**Background**

Small fabrication shops weld short runs of brackets, frames and tanks, and few of them have a robot programmer. We want a catalogue product for them: a hand-pushed MIG/MAG welding cart with a six-axis collaborative arm. The welder takes it to the work, shows it the seam by hand and lets it weld.

**Goals**

- 200 carts a year, at a catalogue price of about €35,000 complete.
- Reach of at least 1.6 m from the shoulder.
- The arm carries the torch and 6 kg more at its flange, in any pose, for as long as a seam takes.
- The user leads the torch by hand and stores points without letting go. The arm returns to a taught seam within 0.5 mm.
- One person changes the gas cylinder with a cylinder truck (85 kg together), pushing no more than 200 N. Whatever this needs travels on the cart.

**Constraints**

- With its equipment and hung-up leads, but without the arm, the cart is at most 1.1 m wide and 1.5 m long. It weighs at most 350 kg.
- It must not tip on a level floor in any arm pose, even with the cylinder off.
- It carries:
  - a 350 A power source, 616 × 355 × 584 mm high, 40 kg
  - a water cooler, 560 × 290 × 258 mm high, 20 kg
  - a wire feeder, 17 kg, with Euro socket
  - a 40-litre cylinder, Ø219 mm, 65 kg
  - a water-cooled torch with a Ø34 mm cable
- Tool flange to ISO 9409-1-50-4-M6.
- One 400 V, 25 A three-phase plug feeds everything.
- The emergency stop cuts the arc at once and the arm's power within 1.5 s.
- The arm is sealed to IP54 against grinding dust and splashes.

## Design

**What the shoulder has to hold**

The hardest case is the arm level at full stretch, with torch, cable and 6 kg. Links of 868 and 820 mm and a wrist offset of 102 mm put the wrist centre 1,790 mm from the shoulder. The 6 kg then ask 6 × 9.81 × 1.79 = 105 N·m. The arm with its torch asks about 226 N·m, and the cable on it 26 N·m; both are estimates still to be tested. The sum is 357 N·m, or 363 with the wrist bent to its worst angle. This figure sizes the shoulder drive, and the most that the joint can push with, 450 N·m driven and 540 N·m on its brake, then sizes the foot and the cart's footing.

**Where the heavy things stand**

The power source slides in from the side, its 355 mm between posts 380 mm apart. Its top is at 816 mm and the rails above it start at 836 mm, which puts the shelf at 900 mm. Controller and feeder stand on that shelf.

The arm could stand on the shelf too, but its shoulder turns 179 mm above the surface it stands on and would swing into the controller, which is 228 mm high there. It stands on a lower deck at 638 mm instead, over the cooler, 147 mm behind the front edge. In the middle of the 950 mm frame it would lose 328 mm of reach in front.

The cylinder stands behind the frame. Beside it, the same 480 mm tray would reach 830 mm from the middle. With a cable hook 444 mm out on the other side, the cart would be 1.27 m wide, which breaks the 1.1 m limit.

**Keeping it on its wheels**

The shoulder can push with 450 N·m at its peak, and 33.5 kg hang on it. Forward, the tipping line is the front axle, 85 mm ahead of the arm: 450 − 33.5 × 9.81 × 0.085 = 422 N·m. With the cylinder off, power source, controller and feeder (72 kg, 0.66 m behind the axle) hold 466 N·m, before the trolley's own weight.

Sideways, the line lies 300 mm out at the front, and 270 mm at the back when the swivel casters trail inward. Taken at 270 mm throughout, 361 N·m stand against 432 N·m from trolley, power source and cooler.

A fifth caster carries the cylinder's tray. On an uneven floor one or two of the five wheels will hang free. Each is rated for 300 kg, so the others can take it. But the cart can then rock: 1 mm under a wheel, on a track of 600 mm, moves the wrist centre by 3 mm at full reach. Fold-out side feet, still to be designed, have to stop that.

**A frame that can carry a robot's foot**

The frame is S235 square tube, 40 × 40 × 2 mm, sawn and welded. Under the foot an 8 mm deck is backed by a 15 mm plate between two cross rails. Four M10 on Ø170 mm hold the foot. With the arm over one of them, that screw and the opposite one take the bending. It is greatest when the shoulder's brake holds: 540 / 0.17 = 3.2 kN. An M10 of class 8.8 is tightened to some 25 kN. Welding pulls the deck out of flat, so the foot's ring seat is milled 1 mm deep afterwards. The holes are then drilled through deck and plate together.

**Three joint sizes for six axes**

Each joint is a cast T with a strain wave gear, frameless motor, brake, two encoder rings and drive board round a hollow shaft. The price decides this: shoulder and base share one size and the three wrist axes another, so six axes need three sets of patterns and fixtures.

- **Base and shoulder.** The air gap is 69 × 33 mm. At a shear of 16 kPa the motor gives 16,000 × π/2 × 0.069² × 0.033 = 3.95 N·m. Through 120:1 at 80 % that is 379 N·m. The joint is rated 360 N·m against 363, which is 3 short. The brake holds 4.5 × 120 = 540 N·m.
- **Elbow.** It is asked for 151 N·m and rated 140. The shoulder's drive would cure that, but its bought parts weigh 3.7 kg more. At 868 mm they would add 31 N·m to a shoulder with nothing to spare. A forearm of 670 mm would cure it too, and the reach could spare that: 151 − 10 × 9.81 × 0.15 = 136 N·m. But the torch's tip swings 745 mm round the fourth axis, and would then strike the upper arm even with the elbow at a right angle. With 820 mm it clears it there, but can still strike it with the elbow folded further. The controller has to keep it off, which is to be tested. So I keep the smaller drive and the forearm of 820 mm, and the elbow stays overloaded until a cure is worked out. At 16 kPa an air gap of 44 × 23 mm would give only 107 N·m, so the gap is 30 mm long: 107 × 30 / 23 = 140 N·m.
- **Wrist.** Handle and torch, 4 kg at about 0.35 m, and 6 kg at 0.137 m ask 14 + 8 = 22 N·m. The last joint and the flange, about 2.5 kg at 0.11 m, add 3, which makes 25. The rating is 30 N·m. At 16 kPa an air gap of 30 × 12 mm would give only 22 N·m, so the gap is 17 mm long: 22 × 17 / 12 = 31 N·m.

**Links and seams**

The links are 6061 tubes, Ø104 × 4 and Ø76 × 2.5 mm, bonded and cross-pinned to their ends. Welding would soften the alloy and pull the ends out of line. At each seam a spigot enters a collar and ten radial screws hold it. A key pin allows one position only, so a joint goes back as it was. A silicone band covers the screws.

**Sand, sheet and few moulds**

At 200 carts a year a housing is needed 200 to 600 times. That pays for sand patterns but hardly for dies, so housings, foot, bell and elbow are cast in A356 and machined only at seats and seams. The housings' walls of 4 to 5 mm and their rounded blends suit the sand. Flanges, shafts and shields are turned. Cylinder tray, shelf and controller box are laser-cut and bent. Moulds are kept for the caps, the bands and the handle's shell.

**A torch that stays where it was taught**

The handle sits between flange and torch, with display and keys facing the user. The torch stands 145 mm off the last axis, which leaves about 68 mm for a hand between the corner of the handle's panel and the torch. Its load runs through an aluminium core inside the shell.

Screws alone would let the torch creep after a knock. Two Ø4 mm dowels tie core, end disc and bracket together, two Ø5 mm dowels place the clamp, and a ceramic pin clocks the torch. A laminate sleeve keeps the weld current off the arm.

**Leads inside, torch cable outside**

The arm's 48 V pair and flat signal lead pass the hollow shafts, of 15 and 8 mm bore. They are tied at both ends, so they twist only in between. The Ø34 mm torch cable can't go that way. It hangs from the feeder and follows the links on three clamps. This limits how far the wrist may wind up, and the controller has to respect that.

**Changing a 65 kg cylinder alone**

A tray close to the floor would need no ramp, but would leave no room for the 178 mm caster under it. So the tray's face is at 194 mm, and a loose aluminium ramp of 1,030 mm leads up to it. The truck asks 85 × 9.81 × 194 / 1,030 = 157 N, plus rolling drag. The ramp weighs 5 kg and travels upside down in two guides under the base. A half hoop and a strap with a cam buckle hold the cylinder.

The tray is 372 mm wide, like the ramp, and 480 mm long. A truck 350 mm wide rolls on to it and stands level, with 254 mm for its wheels behind the cylinder. At the edge of a tray of 264 × 340 mm it would have to stop, and the cylinder could topple while it is walked in. The kerb behind the cylinder's foot is loose: its two tongues drop into the tray once the truck has gone.

**Order of assembly, and service**

1. Weld the frame, mill the seat, drill, coat, fit the casters and load the equipment.
2. Build each joint on the bench: motor into the housing, then gear, seal, output flange and board.
3. Bond the links. Bolt down the foot and add joints and links outward, threading the leads and closing each seam.
4. Connect and tie the leads, close the caps, and fit tool and cable clamps.
5. Connect arm, torch and equipment, and master the joints.

In service, a cap's four or six screws open a drive board with the arm in place. Once the pendant is lifted out of its cradle, the controller's units slide out through its door on one plate.

**Check against the brief**

- Reach 1.6 m: met, 1.79 m to the wrist centre.
- Torch and 6 kg in any pose: missed at the elbow, which is asked for 151 N·m and rated 140. It holds that pose only for a short time. Missed at the shoulder too, by 3 N·m: 363 against 360. Both sums rest on estimated weights and are to be tested. Wrist: met by calculation, 25 N·m against 30.
- Hand teaching: not shown yet. The keys are on the handle, but it is 72 to 88 mm thick. Whether a thumb reaches them without letting go, and how hard the arm is to lead, is to be tested before the handle's mould is made. Return within 0.5 mm: to be tested, once side feet keep the cart from rocking.
- Cylinder change: 157 N plus rolling drag, about 165 N on the ramp; the push there is met by calculation. A 350 mm wide truck stands level on the tray. Drawing its plate from under the strapped cylinder is missed: it rubs on cylinder and tray, and may ask 2 × 65 × 9.81 × 0.3 = 383 N against 200 N. Ramp and kerb travel on the cart.
- Size: met, 0.94 m wide over pendant and cable hooks, and 1.44 m long with the tray and its caster. The folded side feet must keep within 1.1 m.
- Mass: met, estimated at 293 to 323 kg with the arm, which leaves 27 kg for the side feet.
- Tipping: missed in a power cut. Every held pose is met by calculation, with the least margin sideways and the cylinder off. Hard starts and stops with the arm raised also push at shoulder height. The controller limits them, which is to be tested. In a power cut it can't: the shoulder's brake leaves 540 − 33.5 × 9.81 × 0.27 = 451 N·m against 432 sideways. The arm may run only on fold-out side feet, whose reach has to be worked out with the push at shoulder height added. The hold in front must be checked for the same load.
- Equipment: met. The power source has 25 mm to spare between the posts and 20 mm under the rails. The cooler's 290 × 258 mm pass an opening of 450 × 358 mm, the feeder stands on the shelf and the Ø219 mm cylinder in its 372 mm tray, and the cable clamps suit Ø34 mm. Flange: met in holes (four M6 on Ø50 mm), recess (Ø31.5 mm) and rim. The rim is turned down to Ø63 mm, as some tools centre on it.
- One 25 A plug: to be tested. The power source's outlets feed controller and cooler, so one plug is enough, but the phase that they share may pass 25 A at full weld current. While the arc burns, the computer therefore holds the arm's motors to 300 W instead of 1.1 kW, which takes 800 / 230 = 3.5 A off that phase. Whether this is enough for the plug, and 300 W for holding and leading the torch, the test has to show.
- Stop: the arc's stop input opens at once and the arm's power after 1 s at most; to be tested.
- IP54: lip seals, O-rings and gaskets are in place; to be tested.
- Price: not costed; the sum against €35,000 is due before release. Shared joints, sand castings and sheet work serve it.

**Open points**

The model that follows has no side feet, no cure for elbow and shoulder and no means to free the truck's plate yet. All three are needed before its release. To be worked out:

- The feet's reach, and the hold in front, with the push at shoulder height in a power cut.
- How the feet fold and lock, and how the controller knows that they are out.
- How the cylinder's weight comes off the truck's plate before it is drawn out.
- A shorter forearm whose torch still clears the upper arm, or stronger drives for elbow and shoulder.

design.py (build123d, millimetres) builds the pieces and their assembly, and ends with product, the parts list, where each made piece names the folder of its shop programs. Its other words: bodies: what moves as one, the first standing still; joins: how the copies of a body hold; joints: a tree, each at 0 in the pose drawn; couples: gears, screws, belts and cables; rolls: how it runs on the floor; cables: drawn only; order: each copy with the way it comes from, and how far; show: about six seconds of the product at work; along: threaded on before the wire is fixed; yearly: how many are made in a year; spec: the ratings, loads, sizes and flows of such a product; drives: what moves each axis; tools: tool points with their payload. Part 1 of 5:

FILE: design.py
"""Cobot welding cart: a six-axis collaborative arm with a MIG torch on a welded trolley."""

import math
from functools import cache
from types import SimpleNamespace as Sizes

from build123d import *


# ---------------------------------------------------------------- shop standards
PITCH = {2: 0.4, 2.5: 0.45, 3: 0.5, 4: 0.7, 5: 0.8, 6: 1.0, 8: 1.25, 10: 1.5, 12: 1.75}
CLEAR = {2: 2.4, 2.5: 2.9, 3: 3.4, 4: 4.5, 5: 5.5, 6: 6.6, 8: 9, 10: 11}
CAP_HEAD = {2: 3.8, 2.5: 4.5, 3: 5.5, 4: 7, 5: 8.5, 6: 10, 8: 13, 10: 16}
BUTTON_HEAD = {2.5: (4.7, 1.4), 3: (5.7, 1.65), 4: (7.6, 2.2), 5: (9.5, 2.75), 6: (10.5, 3.3)}
PAN_HEAD = {2: (4, 1.6), 2.5: (5, 2.1), 2.9: (5.5, 2.4), 3: (5.6, 2.4)}
NUT = {4: (7, 3.2), 6: (10, 5.2), 8: (13, 6.8), 16: (24, 8)}
LOCK_COLLAR = {6: (9.4, 7), 8: (12.2, 9.2)}
SUNK_HEAD, SUNK_BELOW = 2.24, 0.3  # ISO 10642 head over d, and how far it lies under the face
PLAY, TIGHT, BEARING_TIGHT, BOND = 0.05, 0.04, 0.012, 0.2  # on the diameter: pilots, press fits, k5 seats, bonded spigots
CLOSE, FREE = 0.015, 0.4  # on the diameter: h6 seats that centre, and bores that only let a piece pass
LEAD_IN, RUNNING_GAP = 0.5, 1
SLOT_ROOM = 1.5  # a dowel that only clocks a piece enters a slot so much longer than itself
RIVET_NUT_D, RIVET_NUT_HEAD = 7, 9  # for M5
CLINCH = {3: (4.2, 6.3, 1.5), 5: (6.4, 8.7, 2)}  # hole, body, height
CAST_STOCK = 2
EDGE_BREAK = 0.25  # brushed on the cut edges that hands meet

# ---------------------------------------------------------------- trolley
CART_W, CART_L = 700, 950
TUBE, TUBE_WALL, TUBE_R = 40, 2, 4
BASE_Z, DECK_Z, SHELF_Z = 190, 638, 900
MID_Y = 490  # front face of the middle posts
SHEET, PANEL_T, PLATE_T = 2, 1.5, 8
SHELF_H, NOTCH_PLAY = 24, 0.5
SHEET_CORNER = 4  # on what stands out where hands and legs pass
FLOOR_Z = BASE_Z + TUBE + SHEET
FRONT_POST_L, TALL_POST_L = DECK_Z - PLATE_T - BASE_Z, SHELF_Z - SHELF_H - BASE_Z
FRONT_RAIL_L, REAR_RAIL_L, CROSS_RAIL_L = MID_Y - TUBE, CART_L - MID_Y - 2 * TUBE, CART_W - 2 * TUBE
POST_X = (CART_W - TUBE) / 2
POST_Y = (TUBE / 2, MID_Y + TUBE / 2, CART_L - TUBE / 2)
ARM_Y = 147
ARM_PLATE, ARM_PLATE_T = 2 * (ARM_Y - TUBE), 15
ARM_SEAT, ARM_SEAT_DEPTH = (144, 202), 1  # a ring under the foot; it and the foot's holes are cut in the welded frame
WHEEL_D, WHEEL_W, HUB_D, AXLE_D, TRAIL = 150, 38, 120, 12, 30
CASTER_PLATE, CASTER_PITCH, CASTER_T = 100, 78, 5
CASTER_SEAT_T = 12
CASTER_H = BASE_Z - CASTER_SEAT_T
CASTER_X, FRONT_CASTER_Y, REAR_CASTER_Y, TRAY_CASTER_Y = 300, 62, 868, 1320
BOTTLE_D, BOTTLE_H = 219, 1256
HOOP_T, HOOP_W, HOOP_Z = 4, 40, 1105
FOAM_T, FOAM_GAP = 4, 3  # the lashing draws the cylinder into the hoop, and squeezes its lining by a quarter
BOTTLE_Y = CART_L + HOOP_T + FOAM_GAP + BOTTLE_D / 2
TRAY_W, TRAY_L, TRAY_H, TRAY_T, TRAY_SLOPE = 372, 480, 40, 4, (100, 22)  # its sides fall to that height over that length
KERB_H, KERB_L, KERB_T, KERB_TONGUE, KERB_TONGUE_X = 10, 200, 6, (20, 16), 70  # a loose bar behind the cylinder's foot, with two tongues
KERB_Y = BOTTLE_Y + BOTTLE_D / 2 + 0.5
# The cylinder goes up a loose ramp of 11 degrees, on a cylinder truck or walked on its rim. The ramp's two lips drop over pins in the tray
RAMP_L, RAMP_W, RAMP_H, RAMP_T, RAMP_BEND, RAMP_TOE, RAMP_TAPE = 1030, 372, 40, 4, 5, (70, 14), (330, 1000, 0.8)
RAMP_LIP, RAMP_PIN_X, RAMP_PIN_Y, RAMP_PIN, RAMP_PIN_HOLE = (50, 38), 85, 15, (10, 14), 13
# It travels upside down in two guides under the base. A tooth on each kerb drops into a window, and must be lifted out
RAMP_AT, RAMP_PLAY, RAMP_TOOTH, RAMP_TOOTH_Y = (20, 176), 2, (30, 8), 110
GUIDE_L, GUIDE_LEDGE, GUIDE_TAPER = CART_L - 20, 24, 50
FRAME_STUD_AT, FRAME_STUD = (280, 685), (6, 20)  # the trolley's own earth
STAY_Z = SHELF_Z - SHELF_H  # it stands on the rear rail and passes the shelf
STAY_L = HOOP_Z + HOOP_W / 2 - STAY_Z
HOOK_Z, HOOK_SCREWS = 790, (30, 70)
HOOKS = [(-1, 1), (1, 1), (-1, 2)]  # side and row of their posts
PENDANT_AT, PENDANT_LEAN = (-400, 757, 900), 25
PENDANT_W, PENDANT_H, PENDANT_T = 298, 220, 42
CRADLE_W, CRADLE_BACK, CRADLE_LIP, CRADLE_STAY_Y, CRADLE_STAY_T = 300, 195, 22, 100, 4

# ---------------------------------------------------------------- equipment
BOX_W, BOX_L, BOX_H, BOX_FOOT, DOOR_RIM = 230, 455, 220, 8, 22
BOX_AT = (-225, MID_Y + 2, SHELF_Z + BOX_FOOT)
FAN, FAN_PITCH, FAN_AT = 120, 105, (9, 110)
DOOR_SCREW_X, DOOR_SCREW_Z = -100, (35, 185)
GRIP_PITCH, GRIP_AT = 100, ((15, 235, 90), (-40, 428, 0))  # x, y and turn of the two handles
GLAND_OF = {"pendant": (-72, 156), "welder": (-72, 124), "station 1": (-74, 72), "station 2": (-42, 72), "arm": (-62, 38), "arc stop": (-30, 38), "mains": (88, 38)}
GLANDS, EARTH_STUD, LUG_T = list(GLAND_OF.values()), (30, 412), 0.8
VENT_SLOTS = [(x, z) for x in (-15, 45) for z in range(85, 191, 15)]
BREAKER_AT, BREAKER, BREAKER_WINDOW, BREAKER_PITCH = (88, 120), (26, 66, 38), (22, 36), 52  # in the rear wall
BOX_FEET = [(x, y) for x in (-65, 65) for y in (50, BOX_L - 52)]  # a screw from inside passes through each into the shelf
# What the controller holds: middle (x, y), width, length, height, pitch of its two screws
BOX_UNITS = {"Power supply": ((62, 200), 83, 278, 127, 220), "Motion computer": ((-72, 160), 40, 200, 150, 150),
             "Safety unit": ((-58, 335), 70, 90, 100, 60), "Braking resistor": ((-16, 170), 40, 215, 80, 170)}
# They stand on a plate that slides out through the door on two runners. Its tongues enter the far wall, and two screws at the door hold it
MOUNT_X, MOUNT_Y, MOUNT_H, MOUNT_TONGUE, MOUNT_TONGUES, MOUNT_SLOT = (-108, 111), (56, 386), 10, 20, (110, 330), (22, 3)
MOUNT_SCREWS, STANDOFF_D, UNIT_Z = [(-100, 130), (-100, 275)], 7.1, SHEET + MOUNT_H
WELDER_AT, COOLER_AT, FEEDER_AT = (-305, 722, FLOOR_Z), (-300, 105, FLOOR_Z), (255, 497, SHELF_Z)
BUTTON_BOX_X, BUTTON_BOX_Y, BUTTON_BOX = (-50, 28), 424, (76, 82, 140)
BUTTON_Z = (84, 38)
# Tapped holes in the undersides of the bought units, and the same holes in the trolley
WELDER_FEET, COOLER_FIXINGS = [(x, y) for x in (50, 556) for y in (-135, 60)], [(20, 270), (540, 20)]
FEEDER_FIXINGS, BUTTON_FIXINGS, FIXING_THREAD = [(x, y) for x in (-35, 35) for y in (70, 380)], [(-24, 50), (24, 50)], 10
FLOOR_SCREWS = [(at[0] + x, at[1] + y) for at, holes in ((WELDER_AT, WELDER_FEET), (COOLER_AT, COOLER_FIXINGS)) for x, y in holes]
SHELF_SCREWS = [(FEEDER_AT[0] + x, FEEDER_AT[1] + y) for x, y in FEEDER_FIXINGS]
BOX_SCREWS = [(BOX_AT[0] + x, BOX_AT[1] + y) for x, y in BOX_FEET]
DECK_SCREWS = [(at + x, BUTTON_BOX_Y + y) for at in BUTTON_BOX_X for x, y in BUTTON_FIXINGS]

# ---------------------------------------------------------------- arm
GAP = 0.5  # between a housing and the link that it turns
BAND_SEAT, BAND_PROUD = 1.5, 0.3
SEAM_SCREWS = 10
SEAM_ANGLES = [360 / SEAM_SCREWS * (k + 0.5) for k in range(SEAM_SCREWS)]
# A collar takes a spigot, whose key pin enters a slot in one position only; countersunk screws go in radially under the band.
LARGE = Sizes(name="large", d=146, bore=132, depth=15, band=14, stretch=2.4, screw=5, screw_l=16, rim=11, key_l=14)
ELBOW_IN = Sizes(name="upper", d=104, bore=92, depth=12, band=11.5, stretch=2.2, screw=4, screw_l=12, rim=8, key_l=10)
ELBOW_OUT = Sizes(name="elbow", d=113, bore=100, depth=12, band=11.5, stretch=2.3, screw=4, screw_l=12, rim=8, key_l=10)
SMALL = Sizes(name="small", d=81, bore=71, depth=10, band=9, stretch=1.7, screw=3, screw_l=10, rim=7, key_l=8)
KEY_BELOW, ZERO_HOLE, ZERO_ANGLE = 1.5, (3, 2.5), 90  # a joint is mastered a quarter turn from its zero, with a gauge in the key's slot and in a hole in the housing
SEAM_TILT, CAP_DRAFT, GASKET_T, GASKET_GAP = 10, 1.5, 1, 0.8
BOARD_T, SPRING_GAP, AIR, SPIGOT_H = 1.6, 1.5, 0.8, 1.5
BEARING_6805 = Sizes(name="6805", bore=25, d=37, width=7, inner=28.8, outer=28.9, spring_t=0.4, spring_free=3)
BEARING_6803 = Sizes(name="6803", bore=17, d=26, width=5, inner=19.9, outer=20, spring_t=0.3, spring_free=2.4)
BEARING_6703 = Sizes(name="6703", bore=17, d=23, width=4, inner=19.6, outer=19.7)
BEARING_6700 = Sizes(name="6700", bore=10, d=15, width=4, inner=12, outer=12.1)
SHIELD_ANGLES, PILLAR_ANGLES, BRAKE_ANGLES = (45, 135, 225, 315), (60, 180, 300), (30, 150, 270)
# Where the leads reach a drive board. All come from the open back: power on screw terminals, whose lugs pass the hollow shafts, and signals on keyed, upright plugs.
SOCKET_ANGLE = {"branch": 31, "motor": 110, "tube": 210, "encoder": 255, "brake": 330}
TERMINAL_M3 = Sizes(name="M3", screw=3, d=6, height=3, peg=4.2, pad=7, tail=9, barrel=5)
TERMINAL_M25 = Sizes(name="M2.5", screw=2.5, d=5, height=2.5, peg=3.5, pad=5.6, tail=7.5, barrel=3.4)
PLUGS = {"PH4": (9.9, 4.5, 8), "GH4": (8.3, 4.2, 7.3), "GH2": (5.8, 4.2, 7.3), "SH6": (8, 2.9, 6.3)}  # JST sockets with their plugs in: width, depth, height
SPREADER_T, PAD_T = 3, 6
MAGNET_STOP_T = 2  # the rotor shaft's collar, up to which the magnet ring is pressed
PILOT_RECESS, WINDING_GAP, HUB_GAP = 2, 1.5, 1.5  # the gear's ground recess for the motor; the air between end turns and retainer, and between brake hub and end shield
HEAVY_D, LIGHT_D, SIGNAL_D, FLAT_W = 3.4, 2.1, 1, 4  # PTFE wire of 4 and 1.5 mm2, and a flat lead of four 0.14 mm2 cores
# The leads twist in the hollow shaft only. At each end of it they pass a rounded nylon mouth, narrower than the shaft's bore, and are tied down.
GUARD_WALL, GUARD_RIM, GUARD_H, MOUTH_R, LUG_PLAY, BARRIER_T = 1, 2, 1.5, 1.2, 0.3, 1.2
TUBE_NOSE, BUSH_L, BUSH_WALL = 2.5, 4.5, 1.5
TIE_W, TIE_T, TIE_HEAD, TIE_PLAY, TIE_SEAT, KEEPER = 2.5, 1, (4.5, 3.5), 0.2, 1.3, 1
POST_TIE_Z, TONGUE_TIE_Z = 4.5, 7


def joint_size(**sizes):
    """A joint's sizes, and its levels along z: from the housing's front face back toward the cap."""
    j = Sizes(**sizes)
    j.d = j.out.d
    j.gear_end = j.z_out + 1 + j.gear_l
    j.rib = j.gear_end + j.flange_t
    j.wall_end = j.gear_end + j.lip + j.bearing.width
    j.retainer_d = 2 * j.retainer_r + 2.5 * j.small_screw + 1.5
    j.stack = j.wall_end + j.retainer_t + WINDING_GAP + (MAGNET_STOP_T if j.magnet_d > j.retainer_d else j.turns)  # a wide stator's end turns lie round the retainer
    j.stack_end = j.stack + j.stack_l
    j.motor_end = j.stack_end + j.turns + 3
    j.rear = j.motor_end - 2
    j.shield_end = j.rear + j.bearing.width + SPRING_GAP + j.lip
    j.brake_end = j.shield_end + j.brake_l
    j.reader = j.shield_end + j.pillar_l
    j.hub = j.rear + j.bearing.width
    j.hub_end = j.reader - AIR
    j.steady_z = j.hub_end - j.steady.width - 0.5
    j.shaft_end = j.steady_z - 1
    j.code = j.reader + BOARD_T + AIR
    j.tube_end = j.code + j.code_t + 0.5
    j.spacer = j.reader + BOARD_T + SPREADER_T * bool(j.pad)
    j.board = j.spacer + j.spacer_l
    j.top = j.front + j.back
    j.seat = j.bearing.bore - 1  # wave generator and brake hub
    j.stud = 2 * j.pillar - 0.5 + (SPREADER_T + 0.5) * bool(j.pad)  # of the upper spacers
    j.angles = SOCKET_ANGLE | j.angles
    j.collar = j.bearing.inner - 0.8
    j.wave = j.gear_end - 2 - j.wave_l
    j.web_z = j.z_out - j.web
    j.tube_start = j.web_z - TUBE_NOSE
    j.lead_hole = round(3 * j.lead_d + 2.2, 1)  # for the three phases side by side in their sleeve
    return j


# A joint and its pieces are named for the size of its housing; the largest holds a size 40 gear.
# The outer sizes stand in each first line; all that follows is inside the joint
SIZE_32 = joint_size(
    name="32", out=LARGE, side=LARGE, front=86, branch=92.5, back=84, seam=63.5, blend=5, cap_edge=6, cap_r=60, cap_count=6,
    wall=5, cap_wall=2.5, cap_screw=3, lug=5, seal_d=138, seal_w=4, rib_t=13, gear_size=40, ratio=120, rated=360, peak=450, speed=120,
    z_out=5, web=8, gear_d=135, gear_l=51, race_d=106, race_l=18, pitch_d=102, wave_l=17, pilot_d=40, recess_d=108, o_ring=112,
    gear_screw=5, gear_screw_l=60, gear_r=62, gear_count=12, out_screw=8, out_screw_l=20, out_r=32, out_count=8, dowel=6,
    motor_d=114, flange_t=5, lip=3, bearing=BEARING_6805, retainer_t=3, retainer_r=23.5, retainer_screw_l=8, stator_d=102, magnet_d=69, hub_d=38,
    stack_l=33, turns=4, small_screw=3, shield_screw_l=16, brake_d=78, brake_l=15, brake_screw_l=20, shaft_bore=20, driver=(31, 28), ring_bore=27,
    tube_d=19, tube_bore=15, steady=BEARING_6703, ring_d=42, ring_t=3, code_t=4.5, pillar=3, pillar_r=44, pillar_l=20, spacer_l=5, board_d=100, lead_d=2.8, run_r=62,
    terminal=TERMINAL_M3, trunk_at=(34, 10), phases_at=(40, 10), fused_at=None, bus_plug="PH4", socket_r=37, angles=dict(branch=43), pad=(36, 24, 37), pair_d=HEAVY_D, mouth=14, saddle=(22, 12),
    watts=950, brake_nm=4.5, tight=TIGHT, grams=dict(ring=2200, output=1220, wave=640, stator=1010, magnets=590, brake=420, disc=37))
SIZE_25 = joint_size(
    name="25", out=ELBOW_OUT, side=ELBOW_IN, front=72, branch=70, back=78, seam=53, blend=4, cap_edge=5, cap_r=46, cap_count=4,
    wall=4.5, cap_wall=2.5, cap_screw=3, lug=4.5, seal_d=106, seal_w=4, rib_t=11, gear_size=25, ratio=120, rated=140, peak=215, speed=150,
    z_out=7, web=7, gear_d=ELBOW_OUT.bore, gear_l=34, race_d=74, race_l=15, pitch_d=64, wave_l=11, pilot_d=32, recess_d=70, o_ring=74,
    gear_screw=4, gear_screw_l=45, gear_r=45.5, gear_count=12, out_screw=6, out_screw_l=16, out_r=25, out_count=8, dowel=5,
    motor_d=82, flange_t=6, lip=3, bearing=BEARING_6805, retainer_t=3, retainer_r=23.5, retainer_screw_l=8, stator_d=70, magnet_d=44, hub_d=32,
    stack_l=30, turns=3, small_screw=3, shield_screw_l=16, brake_d=58, brake_l=15, brake_screw_l=20, shaft_bore=20, driver=(31, 28), ring_bore=27,
    tube_d=19, tube_bore=15, steady=BEARING_6703, ring_d=40, ring_t=3, code_t=4.5, pillar=3, pillar_r=32.5, pillar_l=20, spacer_l=5, board_d=78, lead_d=1.8, run_r=48,
    terminal=TERMINAL_M3, trunk_at=(28, 9), phases_at=(32.5, 9), fused_at=(20, 9), bus_plug="GH4", socket_r=33, angles={}, pad=(32, 22, 31), pair_d=LIGHT_D, mouth=9, saddle=(8, 7.5),
    watts=520, brake_nm=1.8, tight=TIGHT, grams=dict(ring=980, output=460, wave=150, stator=483, magnets=157, brake=200, disc=15))
SIZE_17 = joint_size(
    name="17", out=SMALL, side=SMALL, front=51, branch=50.5, back=60, seam=40, blend=3, cap_edge=4, cap_r=32.5, cap_count=4,
    wall=4, cap_wall=2, cap_screw=2.5, lug=3.5, seal_d=76, seal_w=3, rib_t=9, gear_size=17, ratio=100, rated=30, peak=70, speed=180,
    z_out=4, web=5, gear_d=SMALL.bore, gear_l=22, race_d=50, race_l=11, pitch_d=44, wave_l=7, pilot_d=22, recess_d=48, o_ring=52,
    gear_screw=3, gear_screw_l=30, gear_r=32, gear_count=8, out_screw=5, out_screw_l=12, out_r=17, out_count=6, dowel=3,
    motor_d=58, flange_t=4, lip=2, bearing=BEARING_6803, retainer_t=2, retainer_r=16.5, retainer_screw_l=6, stator_d=50, magnet_d=30, hub_d=21,
    stack_l=17, turns=2.5, small_screw=2, shield_screw_l=10, brake_d=40, brake_l=11, brake_screw_l=16, shaft_bore=12, driver=(22, 19), ring_bore=18,
    tube_d=11, tube_bore=8, steady=BEARING_6700, ring_d=27, ring_t=2.5, code_t=4, pillar=2.5, pillar_r=23, pillar_l=15, spacer_l=8, board_d=56, lead_d=1.2, run_r=33.5,
    terminal=TERMINAL_M25, trunk_at=(18.5, 7), phases_at=(21.5, 6.5), fused_at=None, bus_plug="GH4", socket_r=22.5, angles={}, pad=None, pair_d=LIGHT_D, mouth=7.6, saddle=(8, 7.5),
    watts=160, brake_nm=0.5, tight=0.03, grams=dict(ring=340, output=150, wave=48, stator=156, magnets=45, brake=78, disc=5))

SHOULDER_H, UPPER_ARM, FOREARM, FOREARM_BACK = 179, 868, 820, 131
FOOT_D, FOOT_H, FOOT_STEP = 200, SHOULDER_H + ARM_SEAT_DEPTH - SIZE_32.front - GAP, 35
FOOT_BOLT_R, FOOT_BOLT_ANGLES, FOOT_SEAT = 85, (45, 135, 225, 315), 14
SCALLOP_R, SCALLOP_BACK, SCALLOP_FLARE, SCALLOP_BLEND, SCALLOP_ROOT = 74.5, 24, 55, 10, 2  # at each bolt: its back wall's radius and angle, and how its sides open
FOOT_DOWEL, FOOT_DOWEL_ANGLES, FOOT_SLOT_L = 8, (90, 270), 11  # one dowel enters a hole, the other a slot
SOCKET_Z, SOCKET_X, SOCKET_THREAD, SOCKET_FACE = 28, -88, 20, 28
UPPER_TUBE_WALL, FORE_TUBE_D, FORE_TUBE_WALL, BOND_L = 4, 76, 2.5, 35
BORING_STOCK, LINK_PIN, UPPER_PIN_ANGLE, FORE_PIN_ANGLE = 0.5, (4, 6), 0, 180  # the tubes' ends are bored, and a cross pin clocks each bond
BELL_H, UPPER_END_H, FORE_END_H = 110, 5, 24
ELBOW_AXIS, ELBOW_H, ELBOW_NECK, ELBOW_ROOT_D = FOREARM_BACK - SIZE_25.front - GAP, 106, 125, 85
UPPER_TUBE_L = UPPER_ARM - SIZE_32.branch - BELL_H - UPPER_END_H - SIZE_25.branch
FORE_TUBE_L = FOREARM - ELBOW_NECK - FORE_END_H - SIZE_17.branch
POSE = {"J1": -91.5, "J2": -5, "J3": 85.2, "J4": 2.2, "J5": 89.5, "J6": 0}
TRAVEL = {"J1": 175, "J2": 175, "J3": 160, "J4": 175, "J5": 175, "J6": 360}

# ---------------------------------------------------------------- tool
TOOL_FLANGE_H = 40.5
ISO_R, ISO_ANGLES, ISO_RECESS, ISO_RIM, ISO_DEPTH, ISO_DOWEL = 25, (45, 135, 225, 315), 31.5, 63, 6, 6  # ISO 9409-1-50-4-M6
FLANGE_KEYS, FLANGE_SOCKET_ANGLE, FLANGE_KEY_Z, FLANGE_KEY_D = (-12, -100), -66, 20, 10
# The board in the flange; its angles are seen from the wrist
TOOL_BOARD = Sizes(board_d=52, mouth=7, pillar=2.5, pillar_r=21, spacer_l=6, socket_r=19, terminal=TERMINAL_M25, earth_at=(16.5, 270), angles={"keys": 12, "port": 100, "handle": 145, "tube": 225})
HANDLE_L, HANDLE_TURN, HANDLE_WALL, HANDLE_END_D, HANDLE_END_H = 163, -45, 3, 64, 17
PANEL_X, PANEL_Z, PANEL_W, KEYPAD_W = 44, (33, 93, 149), 72, 52
CORE_D, CORE_END_D, CORE_FLANGE_D, CORE_FLANGE_T, CORE_BORE = 26, 36, 81.8, 8, 12
BRACKET_SCREW_X, SHELL_SCREW_Y = 9, 25
DOWEL_Y, HANDLE_DOWEL, HANDLE_DOWEL_L, CLAMP_DOWEL, CLAMP_DOWEL_L = 7, 4, 32, 5, 14  # they keep the torch where it was taught
BRACKET_Z, BRACKET_W, BRACKET_T, BRACKET_X, BRACKET_END = HANDLE_L + HANDLE_END_H, 24, 26, (-17, 88, 110), 282
TORCH_X, TORCH_D, TORCH_SEAT, SLEEVE_Z = 145, 48, 44, 227
CLAMP_Z, CLAMP_H, CLAMP_W, CLAMP_SLIT, CLAMP_EAR, CLAMP_SCREW_Y = 246, 32, 82, 1.5, 15, 33
CLAMP_BOLT_Z, TAB_T, TAB_SCREWS = (8, 24), 3, [(8, 5), (8, 27)]
TORCH_KEY, TORCH_KEY_L, TORCH_KEY_IN = 4, 18, 5  # a ceramic pin in the clamp's seat, backed by the bracket, passes the sleeve and clocks the torch
NECK_D, NECK_BEND_Z, NECK_ANGLE, NOZZLE_AT, NOZZLE_L = 22, 466, 18, 72, 96

# ---------------------------------------------------------------- torch cable supports
CABLE_D, STRAP_T, STRAP_W, LINER_T, POST_D = 34, 2, 16, 1.5, 8
# bore, sheet, width, half the wrap in degrees, ear, screw
FORE_STRAP = Sizes(name="Forearm strap", d=FORE_TUBE_D + 2 * LINER_T, t=STRAP_T, w=STRAP_W, wrap=78, ear=17, screw=6)
UPPER_STRAP = Sizes(name="Upper arm strap", d=ELBOW_IN.d + 2 * LINER_T, t=STRAP_T, w=STRAP_W, wrap=81, ear=17, screw=6)
CABLE_STRAP = Sizes(name="Cable strap", d=CABLE_D + 2 * LINER_T, t=STRAP_T, w=STRAP_W, wrap=66, ear=17, screw=6)
HOOP = Sizes(name="Cylinder hoop", d=BOTTLE_D + 2 * FOAM_GAP, t=HOOP_T, w=HOOP_W, wrap=84.25, ear=28, screw=8)
LASHING = Sizes(d=BOTTLE_D, t=2, w=25, wrap=86.95, ear=38, screw=8)  # webbing from ear to ear of the hoop
FORE_SUPPORTS, FORE_CABLE_H = (193, 553), 158
UPPER_SUPPORT, UPPER_CABLE_H, UPPER_EARS, UPPER_POST = 545, 125, -58, 42
LONG_POST_L = FORE_CABLE_H - (FORE_STRAP.d + CABLE_STRAP.d) / 2 - 2 * STRAP_T
SHORT_POST_L = UPPER_CABLE_H - (UPPER_STRAP.d + CABLE_STRAP.d) / 2 - 2 * STRAP_T

CUT = Mode.SUBTRACT
ORIGIN = [(0, 0)]
UP, DOWN, LEFT, RIGHT, NEAR, FAR = (0, 0, 1), (0, 0, -1), (-1, 0, 0), (1, 0, 0), (0, -1, 0), (0, 1, 0)


# ================================================================ features
def polar(r, angle):
    return (r * math.cos(math.radians(angle)), r * math.sin(math.radians(angle)))


def circle_of(r, angles):
    return [polar(r, a) for a in angles]


def evenly(count, offset=0.5):
    return [360 / count * (k + offset) for k in range(count)]


def square_of(pitch, at=(0, 0)):
    return [(at[0] + x * pitch / 2, at[1] + y * pitch / 2) for x, y in ((-1, -1), (1, -1), (1, 1), (-1, 1))]


def mirrored(half):
    return half + [(x, -y) for x, y in reversed(half)]


def under(at):
    """The same points, seen from a place that is flipped."""
    return [(x, -y) for x, y in at]


def radial(angle, z):
    """A plane whose z points outward from the z axis."""
    return Plane((0, 0, z), x_dir=(0, 0, 1), z_dir=(*polar(1, angle), 0))


def bevelled(corners):
    """Corners (u, v); a third number breaks that corner by so much."""
    points = []
    for k, corner in enumerate(corners):
        if len(corner) == 2:
            points.append(corner)
            continue
        for other in (corners[k - 1], corners[(k + 1) % len(corners)]):
            share = corner[2] / math.dist(corner[:2], other[:2])
            points.append((corner[0] + (other[0] - corner[0]) * share, corner[1] + (other[1] - corner[1]) * share))
    return points


def outline(corners, plane=Plane.XY, radius=0):
    with BuildSketch(plane) as sketch:
        with BuildLine():
            Polyline(*bevelled(corners), close=True)
        make_face()
        if radius:
            fillet(sketch.vertices(), radius)
    return sketch.sketch


def spin(corners, plane=Plane.XY, mode=Mode.ADD):
    """Revolves corners (r, z) about the plane's z."""
    section = outline(corners, Plane(plane.origin, x_dir=plane.x_dir, z_dir=-plane.y_dir))
    revolve(section, Axis(plane.origin, plane.z_dir), mode=mode)


def ring(bore, d, z0, z1, edge=0, plane=Plane.XY, mode=Mode.ADD):
    corners = [(bore / 2, z0), (d / 2, z0), (d / 2, z1), (bore / 2, z1)]
    spin([(*c, edge) if edge and c[0] else c for c in corners], plane, mode)


def prism(corners, z0, z1, plane=Plane.XY, radius=0, mode=Mode.ADD):
    extrude(outline(corners, plane.offset(z0), radius), z1 - z0, dir=plane.z_dir, mode=mode)


def block(u, v, w, plane=Plane.XY, radius=0, mode=Mode.ADD):
    """From and to along the plane's x, y and z."""
    prism([(u[0], v[0]), (u[1], v[0]), (u[1], v[1]), (u[0], v[1])], *w, plane, radius, mode)


def both(width, middle=0):
    return (middle - width / 2, middle + width / 2)


def rod(d, z0, z1, at=ORIGIN, plane=Plane.XY, mode=Mode.ADD, sides=0):
    """Round, or with sides: d across flats."""
    with BuildSketch(plane.offset(z0)) as sketch:
        with Locations(*at):
            RegularPolygon(d / 2, sides, major_radius=False) if sides else Circle(d / 2)
    extrude(sketch.sketch, z1 - z0, dir=plane.z_dir, mode=mode)


def hole(d, z0, z1, at=ORIGIN, plane=Plane.XY, sides=0):
    rod(d, z0, z1, at, plane, CUT, sides)


def slots(length, width, z0, z1, at, plane=Plane.XY, mode=CUT):
    with BuildSketch(plane.offset(z0)) as sketch:
        with Locations(*at):
            SlotOverall(length, width)
    extrude(sketch.sketch, z1 - z0, dir=plane.z_dir, mode=mode)


def tap_drill(d):
    return round(d - PITCH[d] + 0.001, 1 if d > 2.5 else 2)


def tap_depths(d, thread):
    """A blind thread, and its core hole two pitches deeper."""
    return thread, thread + 2 * PITCH[d]


def blind_thread(d, face, thread, at, plane=Plane.XY):
    """From the face at that height; thread is negative where it runs down."""
    for size, depth in zip((d, tap_drill(d)), tap_depths(d, abs(thread))):
        hole(size, face, face + math.copysign(depth, thread), at, plane)


def dowel_hole(d, face, depth, at, plane=Plane.XY):
    """Reamed, with the drill's point beyond; depth is negative where it runs down."""
    for x, y in at:
        spin([(0, face), (d / 2, face), (d / 2, face + depth), (0, face + depth + math.copysign(0.3 * d, depth))], Plane(plane.location * Pos(x, y)), CUT)


def dowel_slot(d):
    """Its length, which points to the pilot or the other dowel, and its width."""
    return d + SLOT_ROOM, d + CLOSE


def pipe(points, d, bend, plane=Plane.XY, closed=False, mode=Mode.ADD):
    """A round bar bent through points in a plane."""
    with BuildLine(plane) as path:
        FilletPolyline(*points, radius=bend, close=closed)
    wire = path.wire()
    with BuildSketch(Plane(wire @ 0, z_dir=wire % 0)) as section:
        Circle(d / 2)
    sweep(section.sketch, wire, mode=mode)


def walk(start, heading, steps, t):
    """Follows a bent strip's middle. A step is a length, or (degrees to the left, inside radius). Gives each step's two ends and headings."""
    at, legs = start, []
    for step in steps:
        if isinstance(step, tuple):
            angle, r = step[0], math.copysign(step[1] + t / 2, step[0])
            chord = polar(2 * r * math.sin(math.radians(angle / 2)), heading + angle / 2)
        else:
            angle, chord = 0, polar(step, heading)
        end = (at[0] + chord[0], at[1] + chord[1])
        legs.append((at, end, heading, heading + angle))
        at, heading = end, heading + angle
    return legs


def break_edges(sheet, t):
    """Breaks the cut edges along both faces of a sheet that thick."""
    sides = {}
    for face in sheet.faces():
        for edge in face.edges():
            sides.setdefault(edge, []).append(face.normal_at(edge @ 0.5))
    chamfer([edge for edge, normals in sides.items() if normals[0].dot(normals[-1]) < 0.5 and abs(edge.length - t) > 0.01], EDGE_BREAK)


def fold(strip, z0, z1, plane=Plane.XY, corner=0):
    """Extrudes the section of a bent strip. corner: the radius of the blank's four corners."""
    legs = walk(strip.start, strip.heading, strip.steps, strip.t)
    side = lambda at, heading, way: Vector(at) + Vector(polar(way * strip.t / 2, heading + 90))
    with BuildSketch(plane.offset(z0)) as sketch:
        with BuildLine():
            for way in (1, -1):
                for a, b, before, after in legs:
                    ends = side(a, before, way), side(b, after, way)
                    Line(*ends) if before == after else TangentArc(*ends, tangent=polar(1, before))
            Line(*(side(legs[0][0], legs[0][2], way) for way in (1, -1)))
            Line(*(side(legs[-1][1], legs[-1][3], way) for way in (1, -1)))
        make_face()
    solid = extrude(sketch.sketch, z1 - z0, dir=plane.z_dir)
    if corner:
        tips = [plane.from_local_coords((*at, z)) for at in (legs[0][0], legs[-1][1]) for z in (z0, z1)]
        fillet([solid.edges().sort_by_distance(tip)[0] for tip in tips], corner)


def channel(width, left, right, t, middle=0, r=None):
    """A U on its outer face, open toward +v: outside width and heights. A height of 0 leaves that leg off. r: the bends' inside radius, if not t."""
    r = r or t
    first = [left - t - r, (90, r)] if left else []
    last = [(90, r), right - t - r] if right else []
    floor = width - (t + r) * (bool(left) + bool(right))
    start = (middle - width / 2 + t / 2, left) if left else (middle - width / 2, t / 2)
    return Sizes(start=start, heading=-90 if left else 0, steps=[*first, floor, *last], t=t)


ALONG_X = Plane.YZ  # u = y, v = z, w = x
ALONG_Y = Plane((0, 0, 0), x_dir=(0, 0, 1), z_dir=(0, 1, 0))  # u = z, v = x, w = y
FROM_FRONT = Plane.XZ  # u = x, v = z, w = -y


# ================================================================ standard parts
def shank(d, length, top=0):
    return [(0, -length), (d / 2, -length, min(0.12 * d, 0.6)), (d / 2, top)]


@cache
def make_screw(standard, d, length):
    with BuildPart() as screw:
        if standard == "ISO4762":
            top = d
            spin([*shank(d, length), (CAP_HEAD[d] / 2, 0), (CAP_HEAD[d] / 2, top, 0.1 * d), (0, top)])
        elif standard == "ISO10642":
            top = 0
            spin([*shank(d, length, -(SUNK_HEAD - 1) * d / 2), (SUNK_HEAD * d / 2, top), (0, top)])
        else:
            head, top = (BUTTON_HEAD if standard == "ISO7380" else PAN_HEAD)[d]
            rim = 0.15 if standard == "ISO7380" else 0.45
            spin([*shank(d, length), (head / 2, 0), (head / 2, rim * top), (0.41 * head, (rim + 1) / 2 * top), (0.27 * head, top), (0, top)])
        hole((0.8 if standard == "ISO4762" else 0.6) * d, top - 0.45 * d, top, sides=6)
    return screw.part


@cache
def make_nut(d, locking=False):
    with BuildPart() as nut:
        rod(NUT[d][0], 0, NUT[d][1], sides=6)
        if locking:
            collar, top = LOCK_COLLAR[d]
            spin([(0, 0), (collar / 2, 0), (collar / 2, top, 0.7), (0, top)])
        hole(d, 0, 2 * d)
    return nut.part


def make_rivet_nut():
    """As set: a countersunk head, and the bulge behind the wall."""
    r, head = RIVET_NUT_D / 2, RIVET_NUT_HEAD / 2
    with BuildPart() as nut:
        spin([(2.5, 0), (head, 0), (r, r - head), (r, -TUBE_WALL), (head, -TUBE_WALL), (head, -TUBE_WALL - 1.5, 0.5), (r, -TUBE_WALL - 1.5), (r, -11), (2.5, -11)])
    return nut.part


def countersunk_for_rivet_nut(plane):
    """plane: the wall's face, z pointing into it."""
    r, head = RIVET_NUT_D / 2, RIVET_NUT_HEAD / 2
    spin([(0, 0), (head, 0), (r, head - r), (r, TUBE_WALL), (0, TUBE_WALL)], plane, CUT)


def make_clinch_nut(d):
    shank_d, body_d, height = CLINCH[d]
    with BuildPart() as nut:
        spin([(d / 2, -0.9), (shank_d / 2, -0.9), (shank_d / 2, 0), (body_d / 2, 0), (body_d / 2, height), (d / 2, height)])
    return nut.part


STUD_HOLE, STUD_L = 4, 16


def make_earth_stud(d, length):
    """Clinched into the bare sheet; the coat is masked round it."""
    with BuildPart() as stud:
        spin([(0, 0), (d / 2, 0), (d / 2, length, 0.1 * d), (0, length)])
    return stud.part


def make_earth_lug(d):
    barrel = d + 0.5
    with BuildPart() as lug:
        rod(2 * d + 1, 0, LUG_T)
        block(both(barrel), (-2.5 * d, 0), (0, LUG_T))
        block(both(barrel), (-4 * d, -2 * d), (0, barrel), radius=1)
        hole(d + 0.3, 0, LUG_T)
    return lug.part


def make_tube_plug():
    inside = TUBE - 2 * TUBE_WALL + 0.04
    with BuildPart() as plug:
        block(both(TUBE), both(TUBE), (0, 4), radius=TUBE_R)
        block(both(inside), both(inside), (-12, 0), radius=TUBE_R - TUBE_WALL)
        block(both(inside - 4), both(inside - 4), (-12, 0), mode=CUT)
    return plug.part


@cache
def make_dowel(d, length):
    with BuildPart() as dowel:
        ring(0, d, 0, length, 0.1 * d)
    return dowel.part


def make_gland():
    with BuildPart() as gland:
        spin([(5, -8), (8, -8), (8, 0), (7.6, 0), (7.6, 5.5), (10.6, 5.5), (10.6, 20), (7.6, 25), (5, 25)])
        rod(19, 0, 3.5, sides=6)
        hole(10, -8, 25)
    return gland.part


def make_bearing_ring(bearing, inner):
    r, far, width = (bearing.inner if inner else bearing.outer) / 2, (bearing.bore if inner else bearing.d) / 2, bearing.width
    with BuildPart() as race:
        spin([(far, 0, 0.3), (r, 0), (r, width / 2 - 0.6), (r + 0.6, width / 2), (r, width / 2 + 0.6), (r, width), (far, width, 0.3)])
    return race.part


def make_plain_ring(bore, d, height, edge=0):
    with BuildPart() as washer:
        ring(bore, d, 0, height, edge)
    return washer.part


def make_o_ring(bore, cord=1.5):
    with BuildPart() as seal:
        Torus((bore + cord) / 2, cord / 2)
    return seal.part


def make_standoff(d, length, stud=None):
    """Hexagon pillar, male below and female above."""
    with BuildPart() as pillar:
        rod(1.6 * d, 0, length, sides=6)
        spin([*shank(d, stud or 2 * d - 0.5), (0, 0)])
        hole(d, length - min(length - 1, 2.4 * d), length)
    return pillar.part


def make_set_screw(d, length):
    with BuildPart() as screw:
        spin([*shank(d, length), (0, 0)])
        hole(d / 2, -0.6 * d, 0, sides=6)
    return screw.part


def make_terminal(t, lugs):
    """A threaded bush that is soldered into a board; its screw and its one or two ring lugs are drawn in one with it"""
    head, head_h = PAN_HEAD[t.screw]
    with BuildPart() as terminal:
        rod(t.peg - 0.1, -BOARD_T, 0)
        rod(t.d, 0, t.height + lugs * LUG_T)
        for side in (1, -1)[:lugs]:
            block((0, side * t.tail), both(t.barrel - 1), (t.height, t.height + LUG_T))
            rod(t.barrel, side * (t.tail - 4), side * t.tail, [(0, lug_z(t))], ALONG_X)
        ring(0, head, t.height + lugs * LUG_T, t.height + lugs * LUG_T + head_h, 0.4)
        hole(0.6 * t.screw, t.height + 2, t.height + 5, sides=6)
    return terminal.part


def lug_z(t):
    """The middle of a lug's barrel over the board."""
    return t.height + t.barrel / 2 - 0.5

def make_plug(name):
    """An upright socket with its plug and latch; x runs outward on the board."""
    width, depth, height = PLUGS[name]
    with BuildPart() as plug:
        block(both(depth), both(width), (0, height - 2))
        block(both(depth - 1), both(width - 1.6), (0, height))
        block((0, depth / 2), both(2), (0, height - 0.5))
    return plug.part


def make_cable_tie(loop):
    """Drawn tight, with its tail cut off. The bundle lies below y = 0, the head above."""
    _, width, height = loop
    with BuildPart() as tie:
        block(both(width + 2 * TIE_T), (-height - TIE_T, TIE_T), both(TIE_W), radius=TIE_T)
        block(both(TIE_HEAD[0]), (TIE_T, TIE_HEAD[1]), both(TIE_HEAD[0]))
        block(both(TIE_W), (TIE_T, TIE_HEAD[1]), both(TIE_W), mode=CUT)  # the pawl's window
        block(both(width), (-height, 0), both(TIE_W), mode=CUT)
    return tie.part


# ================================================================ trolley
def make_frame_tube(length, hook=False):
    """Square tube along z."""
    with BuildPart() as tube:
        block(both(TUBE), both(TUBE), (0, length), radius=TUBE_R)
        block(both(TUBE - 2 * TUBE_WALL), both(TUBE - 2 * TUBE_WALL), (0, length), radius=TUBE_R - TUBE_WALL, mode=CUT)
        if hook:
            chamfer(tube.edges().group_by(Axis.Z)[0], EDGE_BREAK)  # no caster plate closes the middle posts
            for z in HOOK_SCREWS:
                countersunk_for_rivet_nut(ALONG_X.offset(-TUBE / 2).shift_origin((-TUBE / 2, 0, HOOK_Z - BASE_Z + z)))
    return tube.part


NOTCH_X = CART_W / 2 - TUBE - NOTCH_PLAY


def notched(length, posts):
    """A plate as wide as the trolley, cut back round the posts at those y."""
    right = [(CART_W / 2, 0)] if posts[0] > TUBE else []
    for y in posts:
        low, high = y - TUBE / 2 - NOTCH_PLAY, y + TUBE / 2 + NOTCH_PLAY
        right += [(CART_W / 2, low), (NOTCH_X, low)] if low > 0 else [(NOTCH_X, 0)]
        right += [(NOTCH_X, high), (CART_W / 2, high)] if high < length else [(NOTCH_X, length)]
    return right + [(-x, y) for x, y in reversed(right)]


FLOOR_OUTLINE, DECK_OUTLINE = notched(CART_L, POST_Y), notched(MID_Y + TUBE, POST_Y[1:2])
FOOT_BOLTS, FOOT_DOWELS = circle_of(FOOT_BOLT_R, FOOT_BOLT_ANGLES), circle_of(FOOT_BOLT_R, FOOT_DOWEL_ANGLES)
PANEL = (CROSS_RAIL_L, DECK_Z - PLATE_T - TUBE - FLOOR_Z)


def make_floor():
    with BuildPart() as floor:
        prism(FLOOR_OUTLINE, 0, SHEET)
        break_edges(floor, SHEET)
        hole(CLEAR[6], 0, SHEET, FLOOR_SCREWS)
        hole(FRAME_STUD[0], 0, SHEET, [FRAME_STUD_AT])
    return floor.part


def make_deck():
    with BuildPart() as deck:
        prism(DECK_OUTLINE, 0, PLATE_T)
        fillet(deck.edges().filter_by(Axis.Z).group_by(Axis.Y)[0], TUBE_R)
        break_edges(deck, PLATE_T)
        hole(CLEAR[4], 0, PLATE_T, DECK_SCREWS)
        ring(*ARM_SEAT, PLATE_T - ARM_SEAT_DEPTH, PLATE_T, plane=Plane((0, ARM_Y, 0)), mode=CUT)
        hole(CLEAR[10], 0, PLATE_T, [(x, ARM_Y + y) for x, y in FOOT_BOLTS])
        hole(FOOT_DOWEL, 0, PLATE_T, [(x, ARM_Y + y) for x, y in FOOT_DOWELS])
    return deck.part


def make_tapped_plate(side, t, thread, holes):
    with BuildPart() as plate:
        block(both(side), both(side), (0, t), radius=5)
        hole(thread, 0, t, holes)
    return plate.part


def make_arm_plate():
    with BuildPart() as plate:
        add(make_tapped_plate(ARM_PLATE, ARM_PLATE_T, 10, FOOT_BOLTS))
        hole(FOOT_DOWEL, 0, ARM_PLATE_T, FOOT_DOWELS)
    return plate.part


def make_front_panel():
    with BuildPart() as panel:
        block(both(PANEL[0]), (0, PANEL[1]), (0, PANEL_T))
    return panel.part


SHELF_L, SHELF_RELIEF = CART_L - MID_Y, 2 * SHEET + 1
SHELF_HOLES, SHELF_NUTS = ([(x, MID_Y + SHELF_L / 2 - y) for x, y in at] for at in (SHELF_SCREWS, BOX_SCREWS))
STAY_NOTCH, STAY_NOTCH_Y = TUBE + 2 * NOTCH_PLAY, TUBE + NOTCH_PLAY - SHELF_L / 2


def make_shelf():
    """A tray, open side up; it is welded on upside down."""
    with BuildPart() as shelf:
        fold(channel(CART_W, SHELF_H, SHELF_H, SHEET), *both(SHELF_L - 2 * SHELF_RELIEF), FROM_FRONT)
        fold(channel(SHELF_L, SHELF_H, SHELF_H, SHEET), *both(CART_W - 2 * SHELF_RELIEF), ALONG_X)
        block(both(STAY_NOTCH), (-SHELF_L, STAY_NOTCH_Y), (0, SHELF_H), mode=CUT)
        break_edges(shelf, SHEET)
        hole(CLEAR[6], 0, SHEET, SHELF_HOLES)
        for at in SHELF_NUTS:
            countersunk_for_rivet_nut(Plane((*at, 0)))
    return shelf.part


TRAY = channel(TRAY_W, TRAY_H, TRAY_H, TRAY_T)
CRADLE = channel(PENDANT_T + 2 * SHEET + 1, CRADLE_BACK, CRADLE_LIP, SHEET)


def make_bent_strip(strip, width, corner=SHEET_CORNER):
    with BuildPart() as part:
        fold(strip, *both(width), corner=corner)
    return part.part


def make_pendant_cradle():
    with BuildPart() as cradle:
        fold(CRADLE, *both(CRADLE_W), corner=SHEET_CORNER)
        break_edges(cradle, SHEET)
    return cradle.part


TRAY_PINS, TRAY_PIN_HOLE = [(x, RAMP_PIN_Y - TRAY_L / 2) for x in both(2 * RAMP_PIN_X)], RAMP_PIN[0] + 0.3
TRAY_SIDE = [(TRAY_H, TRAY_L / 2), (TRAY_H, TRAY_SLOPE[0] - TRAY_L / 2), (TRAY_SLOPE[1], -TRAY_L / 2, SHEET_CORNER), (2 * TRAY_T, -TRAY_L / 2)]


def make_cylinder_tray():
    """z runs from its open end toward the trolley."""
    with BuildPart() as tray:
        fold(TRAY, *both(TRAY_L))
        prism([*TRAY_SIDE, (0, -TRAY_L / 2), (0, TRAY_L / 2)], *both(TRAY_W), ALONG_X, mode=Mode.INTERSECT)
        break_edges(tray, TRAY_T)
        hole(TRAY_PIN_HOLE, 0, TRAY_T, [(z, x) for x, z in TRAY_PINS], ALONG_Y)
        for x in both(2 * KERB_TONGUE_X):
            block(both(KERB_T + 1, CART_L + TRAY_L / 2 - KERB_Y - KERB_T / 2), both(KERB_TONGUE[0] + 1, x), (0, TRAY_T), ALONG_Y, mode=CUT)
    return tray.part


def make_tray_kerb():
    """It stands on the tray's face at z = 0, and its tongues drop into the tray's slots."""
    with BuildPart() as kerb:
        block(both(KERB_L), (0, KERB_T), (0, KERB_H))
        for x in both(2 * KERB_TONGUE_X):
            block(both(KERB_TONGUE[0], x), (0, KERB_T), (-KERB_TONGUE[1], 0))
        break_edges(kerb, KERB_T)
    return kerb.part


RAMP = channel(RAMP_W, RAMP_H + RAMP_TOOTH[1], RAMP_H + RAMP_TOOTH[1], RAMP_T, r=RAMP_BEND)
TOOTH_Z = RAMP_AT[0] + RAMP_L - RAMP_TOOTH_Y
RAMP_KERB = [(RAMP_T + RAMP_BEND, 0), (RAMP_H, 0, 15), (RAMP_H, TOOTH_Z - RAMP_TOOTH[0]), (RAMP_H + RAMP_TOOTH[1], TOOTH_Z - RAMP_TOOTH[1]), (RAMP_H + RAMP_TOOTH[1], TOOTH_Z), (RAMP_H, TOOTH_Z),
             (RAMP_H, RAMP_L - RAMP_TOE[0]), (RAMP_TOE[1], RAMP_L), (RAMP_T + RAMP_BEND, RAMP_L)]
RAMP_HOLES = [(x, -RAMP_PIN_Y - RAMP_PLAY) for x in both(2 * RAMP_PIN_X)]


def ramp_lip(x):
    """Its corners, as (x, z)."""
    left, right = both(RAMP_LIP[0], x)
    return [(left, 0), (left, -RAMP_LIP[1], 10), (right, -RAMP_LIP[1], 10), (right, 0)]


def make_ramp():
    """z runs from its head to its toe, and its kerbs stand toward +y."""
    with BuildPart() as ramp:
        fold(RAMP, 0, RAMP_L)
        prism([(0, 0), *RAMP_KERB, (0, RAMP_L)], *both(RAMP_W), ALONG_X, mode=Mode.INTERSECT)
        for x, _ in RAMP_HOLES:
            prism(ramp_lip(x), -RAMP_T, 0, FROM_FRONT)
        break_edges(ramp, RAMP_T)
        hole(RAMP_PIN_HOLE, -RAMP_T, 0, RAMP_HOLES, FROM_FRONT)
    return ramp.part


def make_ramp_tape():
    width, length, t = RAMP_TAPE
    return make_slab(both(width), (RAMP_T, RAMP_T + t), both(length, RAMP_L / 2))


GUIDE_H = BASE_Z - RAMP_AT[1] + RAMP_H + SHEET
GUIDE = channel(GUIDE_LEDGE, 0, GUIDE_H, SHEET, -GUIDE_LEDGE / 2)
GUIDE_SIDE = mirrored([(0, GUIDE_TAPER - GUIDE_L / 2), (2 * SHEET + 1, GUIDE_TAPER - GUIDE_L / 2), (GUIDE_H - 6, -GUIDE_L / 2), (GUIDE_H, -GUIDE_L / 2)])
GUIDE_WINDOW, GUIDE_WINDOW_L = (12, 10), RAMP_TOOTH[0] + RAMP_PLAY  # how far it runs from the bend's corner along the ledge and up the side
GUIDE_WINDOWS = both(CART_L - 2 * RAMP_TOOTH_Y - RAMP_TOOTH[0])


def make_ramp_guide():
    """An angle that is alike at both ends, so that it serves either side; x = 0 is its outer face, y = 0 its underside."""
    with BuildPart() as guide:
        fold(GUIDE, *both(GUIDE_L))
        prism(GUIDE_SIDE, -GUIDE_LEDGE, 0, ALONG_X, mode=Mode.INTERSECT)
        for z in GUIDE_WINDOWS:
            block((-GUIDE_WINDOW[0], 0), (0, GUIDE_WINDOW[1]), both(GUIDE_WINDOW_L, z), mode=CUT)
        break_edges(guide, SHEET)
    return guide.part


def cradle_stay_outline():
    """Between the shelf rail's side (x = 0) and the cradle's back; z = 0 is the rail's top."""
    lean = math.radians(PENDANT_LEAN)
    back = lambda z: PENDANT_AT[0] + CART_W / 2 + (PENDANT_T + SHEET) / math.cos(lean) + (z - SHELF_H) * math.tan(lean)
    return [(0, -TUBE_R), (back(-22), -22), (back(-150), -150), (back(-150) + 12, -150), (0, -TUBE + TUBE_R)]


def make_cradle_stay():
    with BuildPart() as stay:
        prism(cradle_stay_outline(), 0, CRADLE_STAY_T)
    return stay.part


def strap_strip(s):
    """Half a pipe clamp about the origin, its crown toward +y."""
    half = [s.t, (s.wrap, s.t), s.ear]
    tip = walk((0, (s.d + s.t) / 2), 0, [(-s.wrap, s.d / 2), *half], s.t)[-1][1]
    steps = [*reversed(half), (-2 * s.wrap, s.d / 2), *half]
    return Sizes(start=(-tip[0], tip[1]), heading=0, steps=steps, t=s.t, screw_x=tip[0] - 1.2 * s.screw, ear_y=tip[1] + s.t / 2)


def make_strap(s):
    strip = strap_strip(s)
    with BuildPart() as strap:
        fold(strip, *both(s.w), corner=SHEET_CORNER)
        break_edges(strap, s.t)
        hole(CLEAR[s.screw], 0, strip.ear_y, [(0, -strip.screw_x), (0, strip.screw_x)], ALONG_Y)
    return strap.part


def make_lashing():
    strip = strap_strip(LASHING)
    with BuildPart() as webbing:
        fold(strip, *both(LASHING.w))
        hole(CLEAR[LASHING.screw], 0, strip.ear_y, [(0, x) for x in both(2 * strap_strip(HOOP).screw_x)], ALONG_Y)
    return webbing.part


def make_lashing_buckle():
    """Body and thumb lever."""
    r = LASHING.d / 2 + LASHING.t
    with BuildPart() as buckle:
        block(both(44), (r, r + 11), both(LASHING.w + 8), radius=3)
        prism([(-8, r + 10), (26, r + 13), (26, r + 16), (-8, r + 15)], *both(LASHING.w - 3))
    return buckle.part


def make_hoop_lining():
    r, wrap = (HOOP.d - FOAM_T) / 2, 80
    return make_bent_strip(Sizes(start=polar(r, 90 - wrap), heading=180 - wrap, steps=[(2 * wrap, r - FOAM_T / 2)], t=FOAM_T), HOOP_W - 10, corner=0)


def make_post(length, d=POST_D):
    with BuildPart() as post:
        rod(d, 0, length)
    return post.part


# Casters hang from z = 0; the axle lies along x.
AXLE_Z, FORK_GAP, FORK_T, RACE_D, RACE_H = WHEEL_D / 2 - CASTER_H, 48, 4, 70, 16


def caster_plate():
    block(both(CASTER_PLATE), both(CASTER_PLATE), (-CASTER_T, 0), radius=10)
    hole(CLEAR[8], -CASTER_T, 0, square_of(CASTER_PITCH))


def caster_fork(top, trail):
    leg = [(-32, top), (32, top), (trail + 18, AXLE_Z + 25), (trail + 16, AXLE_Z - 8), (trail, AXLE_Z - 18), (trail - 16, AXLE_Z - 8), (trail - 18, AXLE_Z + 25)]
    for way in (1, -1):
        prism(leg, way * FORK_GAP / 2, way * (FORK_GAP / 2 + FORK_T), ALONG_X)
        rod(18, way * (FORK_GAP / 2 + FORK_T), way * (FORK_GAP / 2 + FORK_T + 4), [(trail, AXLE_Z)], ALONG_X, sides=6)
    rod(AXLE_D, *both(FORK_GAP), [(trail, AXLE_Z)], ALONG_X)


def make_fixed_fork():
    with BuildPart() as fork:
        caster_plate()
        caster_fork(-CASTER_T, 0)
    return fork.part


def make_swivel_plate():
    with BuildPart() as plate:
        caster_plate()
        ring(0, RACE_D, -RACE_H, -CASTER_T, 2)
        spin([(0, -RACE_H), (8, -RACE_H), (8, -RACE_H - 8.2), (13, -RACE_H - 8.2), (13, -RACE_H - 11), (0, -RACE_H - 11)])
    return plate.part


def make_swivel_fork():
    with BuildPart() as fork:
        ring(16.1, RACE_D + 16, -RACE_H - 8.1, -RACE_H - 0.05)
        caster_fork(-RACE_H - 8, TRAIL)
        prism([(30, -20), (78, -26), (104, -44), (102, -47), (76, -30), (30, -24)], *both(36), ALONG_X)
    return fork.part


def make_wheel_hub():
    half = [(AXLE_D / 2 + 0.05, FORK_GAP / 2 - 0.2), (18, FORK_GAP / 2 - 0.2), (22, 13), (46, 13), (52, WHEEL_W / 2), (HUB_D / 2, WHEEL_W / 2)]
    with BuildPart() as hub:
        spin(half + [(r, -z) for r, z in reversed(half)], ALONG_X)
    return hub.part


def make_tyre():
    with BuildPart() as tyre:
        ring(HUB_D, WHEEL_D, *both(WHEEL_W), plane=ALONG_X)
        fillet([e for e in tyre.edges().filter_by(GeomType.CIRCLE) if e.radius > HUB_D / 2 + 1], 8)
    return tyre.part


HOOK_SPAN, HOOK_REACH, HOOK_DROP, HOOK_D = 30, 88, 60, 13


def make_hook_plate():
    with BuildPart() as plate:
        prism([(-22, 0), (22, 0), (22, 14), (11, 24), (11, 82), (-11, 82), (-11, 24), (-22, 14)], -4, 0, ALONG_X, 4)
        block((-14, -4), both(HOOK_SPAN + HOOK_D), (0, 10))
        hole(CLEAR[5], -4, 0, [(0, z) for z in HOOK_SCREWS], ALONG_X)
    return plate.part


def make_hook_prong():
    with BuildPart() as prong:
        pipe([(-8, 0), (-8, -HOOK_DROP), (-HOOK_REACH + 12, -HOOK_DROP), (-HOOK_REACH, -14)], HOOK_D, 26, FROM_FRONT)
    return prong.part


# ================================================================ controller: z = 0 is its underside, y = 0 its fan end
CHASSIS = channel(BOX_L, BOX_H - SHEET, BOX_H - SHEET, SHEET, BOX_L / 2)
CHASSIS_X = (-BOX_W / 2 + 2 * SHEET, BOX_W / 2 - SHEET)
HOOD = Sizes(start=(-BOX_W / 2 + 2 * SHEET, BOX_H - SHEET / 2), heading=0, steps=[BOX_W - 4 * SHEET, (-90, SHEET), BOX_H - 2 * SHEET], t=SHEET)
DOOR = channel(BOX_L + 2 * SHEET, DOOR_RIM, DOOR_RIM, SHEET)
DOOR_SCREWS = [(DOOR_SCREW_X, z) for z in DOOR_SCREW_Z]
DOOR_RIM_HOLES = [(DOOR_SCREW_X + BOX_W / 2, z - BOX_H / 2) for z in DOOR_SCREW_Z]
UNIT_SCREWS = [(x, y + way * pitch / 2) for (x, y), *_, pitch in BOX_UNITS.values() for way in (-1, 1)]
GRIP_SCREWS = [(x + u, y + v) for x, y, turn in GRIP_AT for u, v in circle_of(GRIP_PITCH / 2, (turn, turn + 180))]
BREAKER_SCREWS = [(BREAKER_AT[0], z) for z in both(BREAKER_PITCH, BREAKER_AT[1])]
FAN_HOLE, VENT, GLAND_HOLE, CORNER_CUT = FAN - 6, (44, 6), 16.5, 3
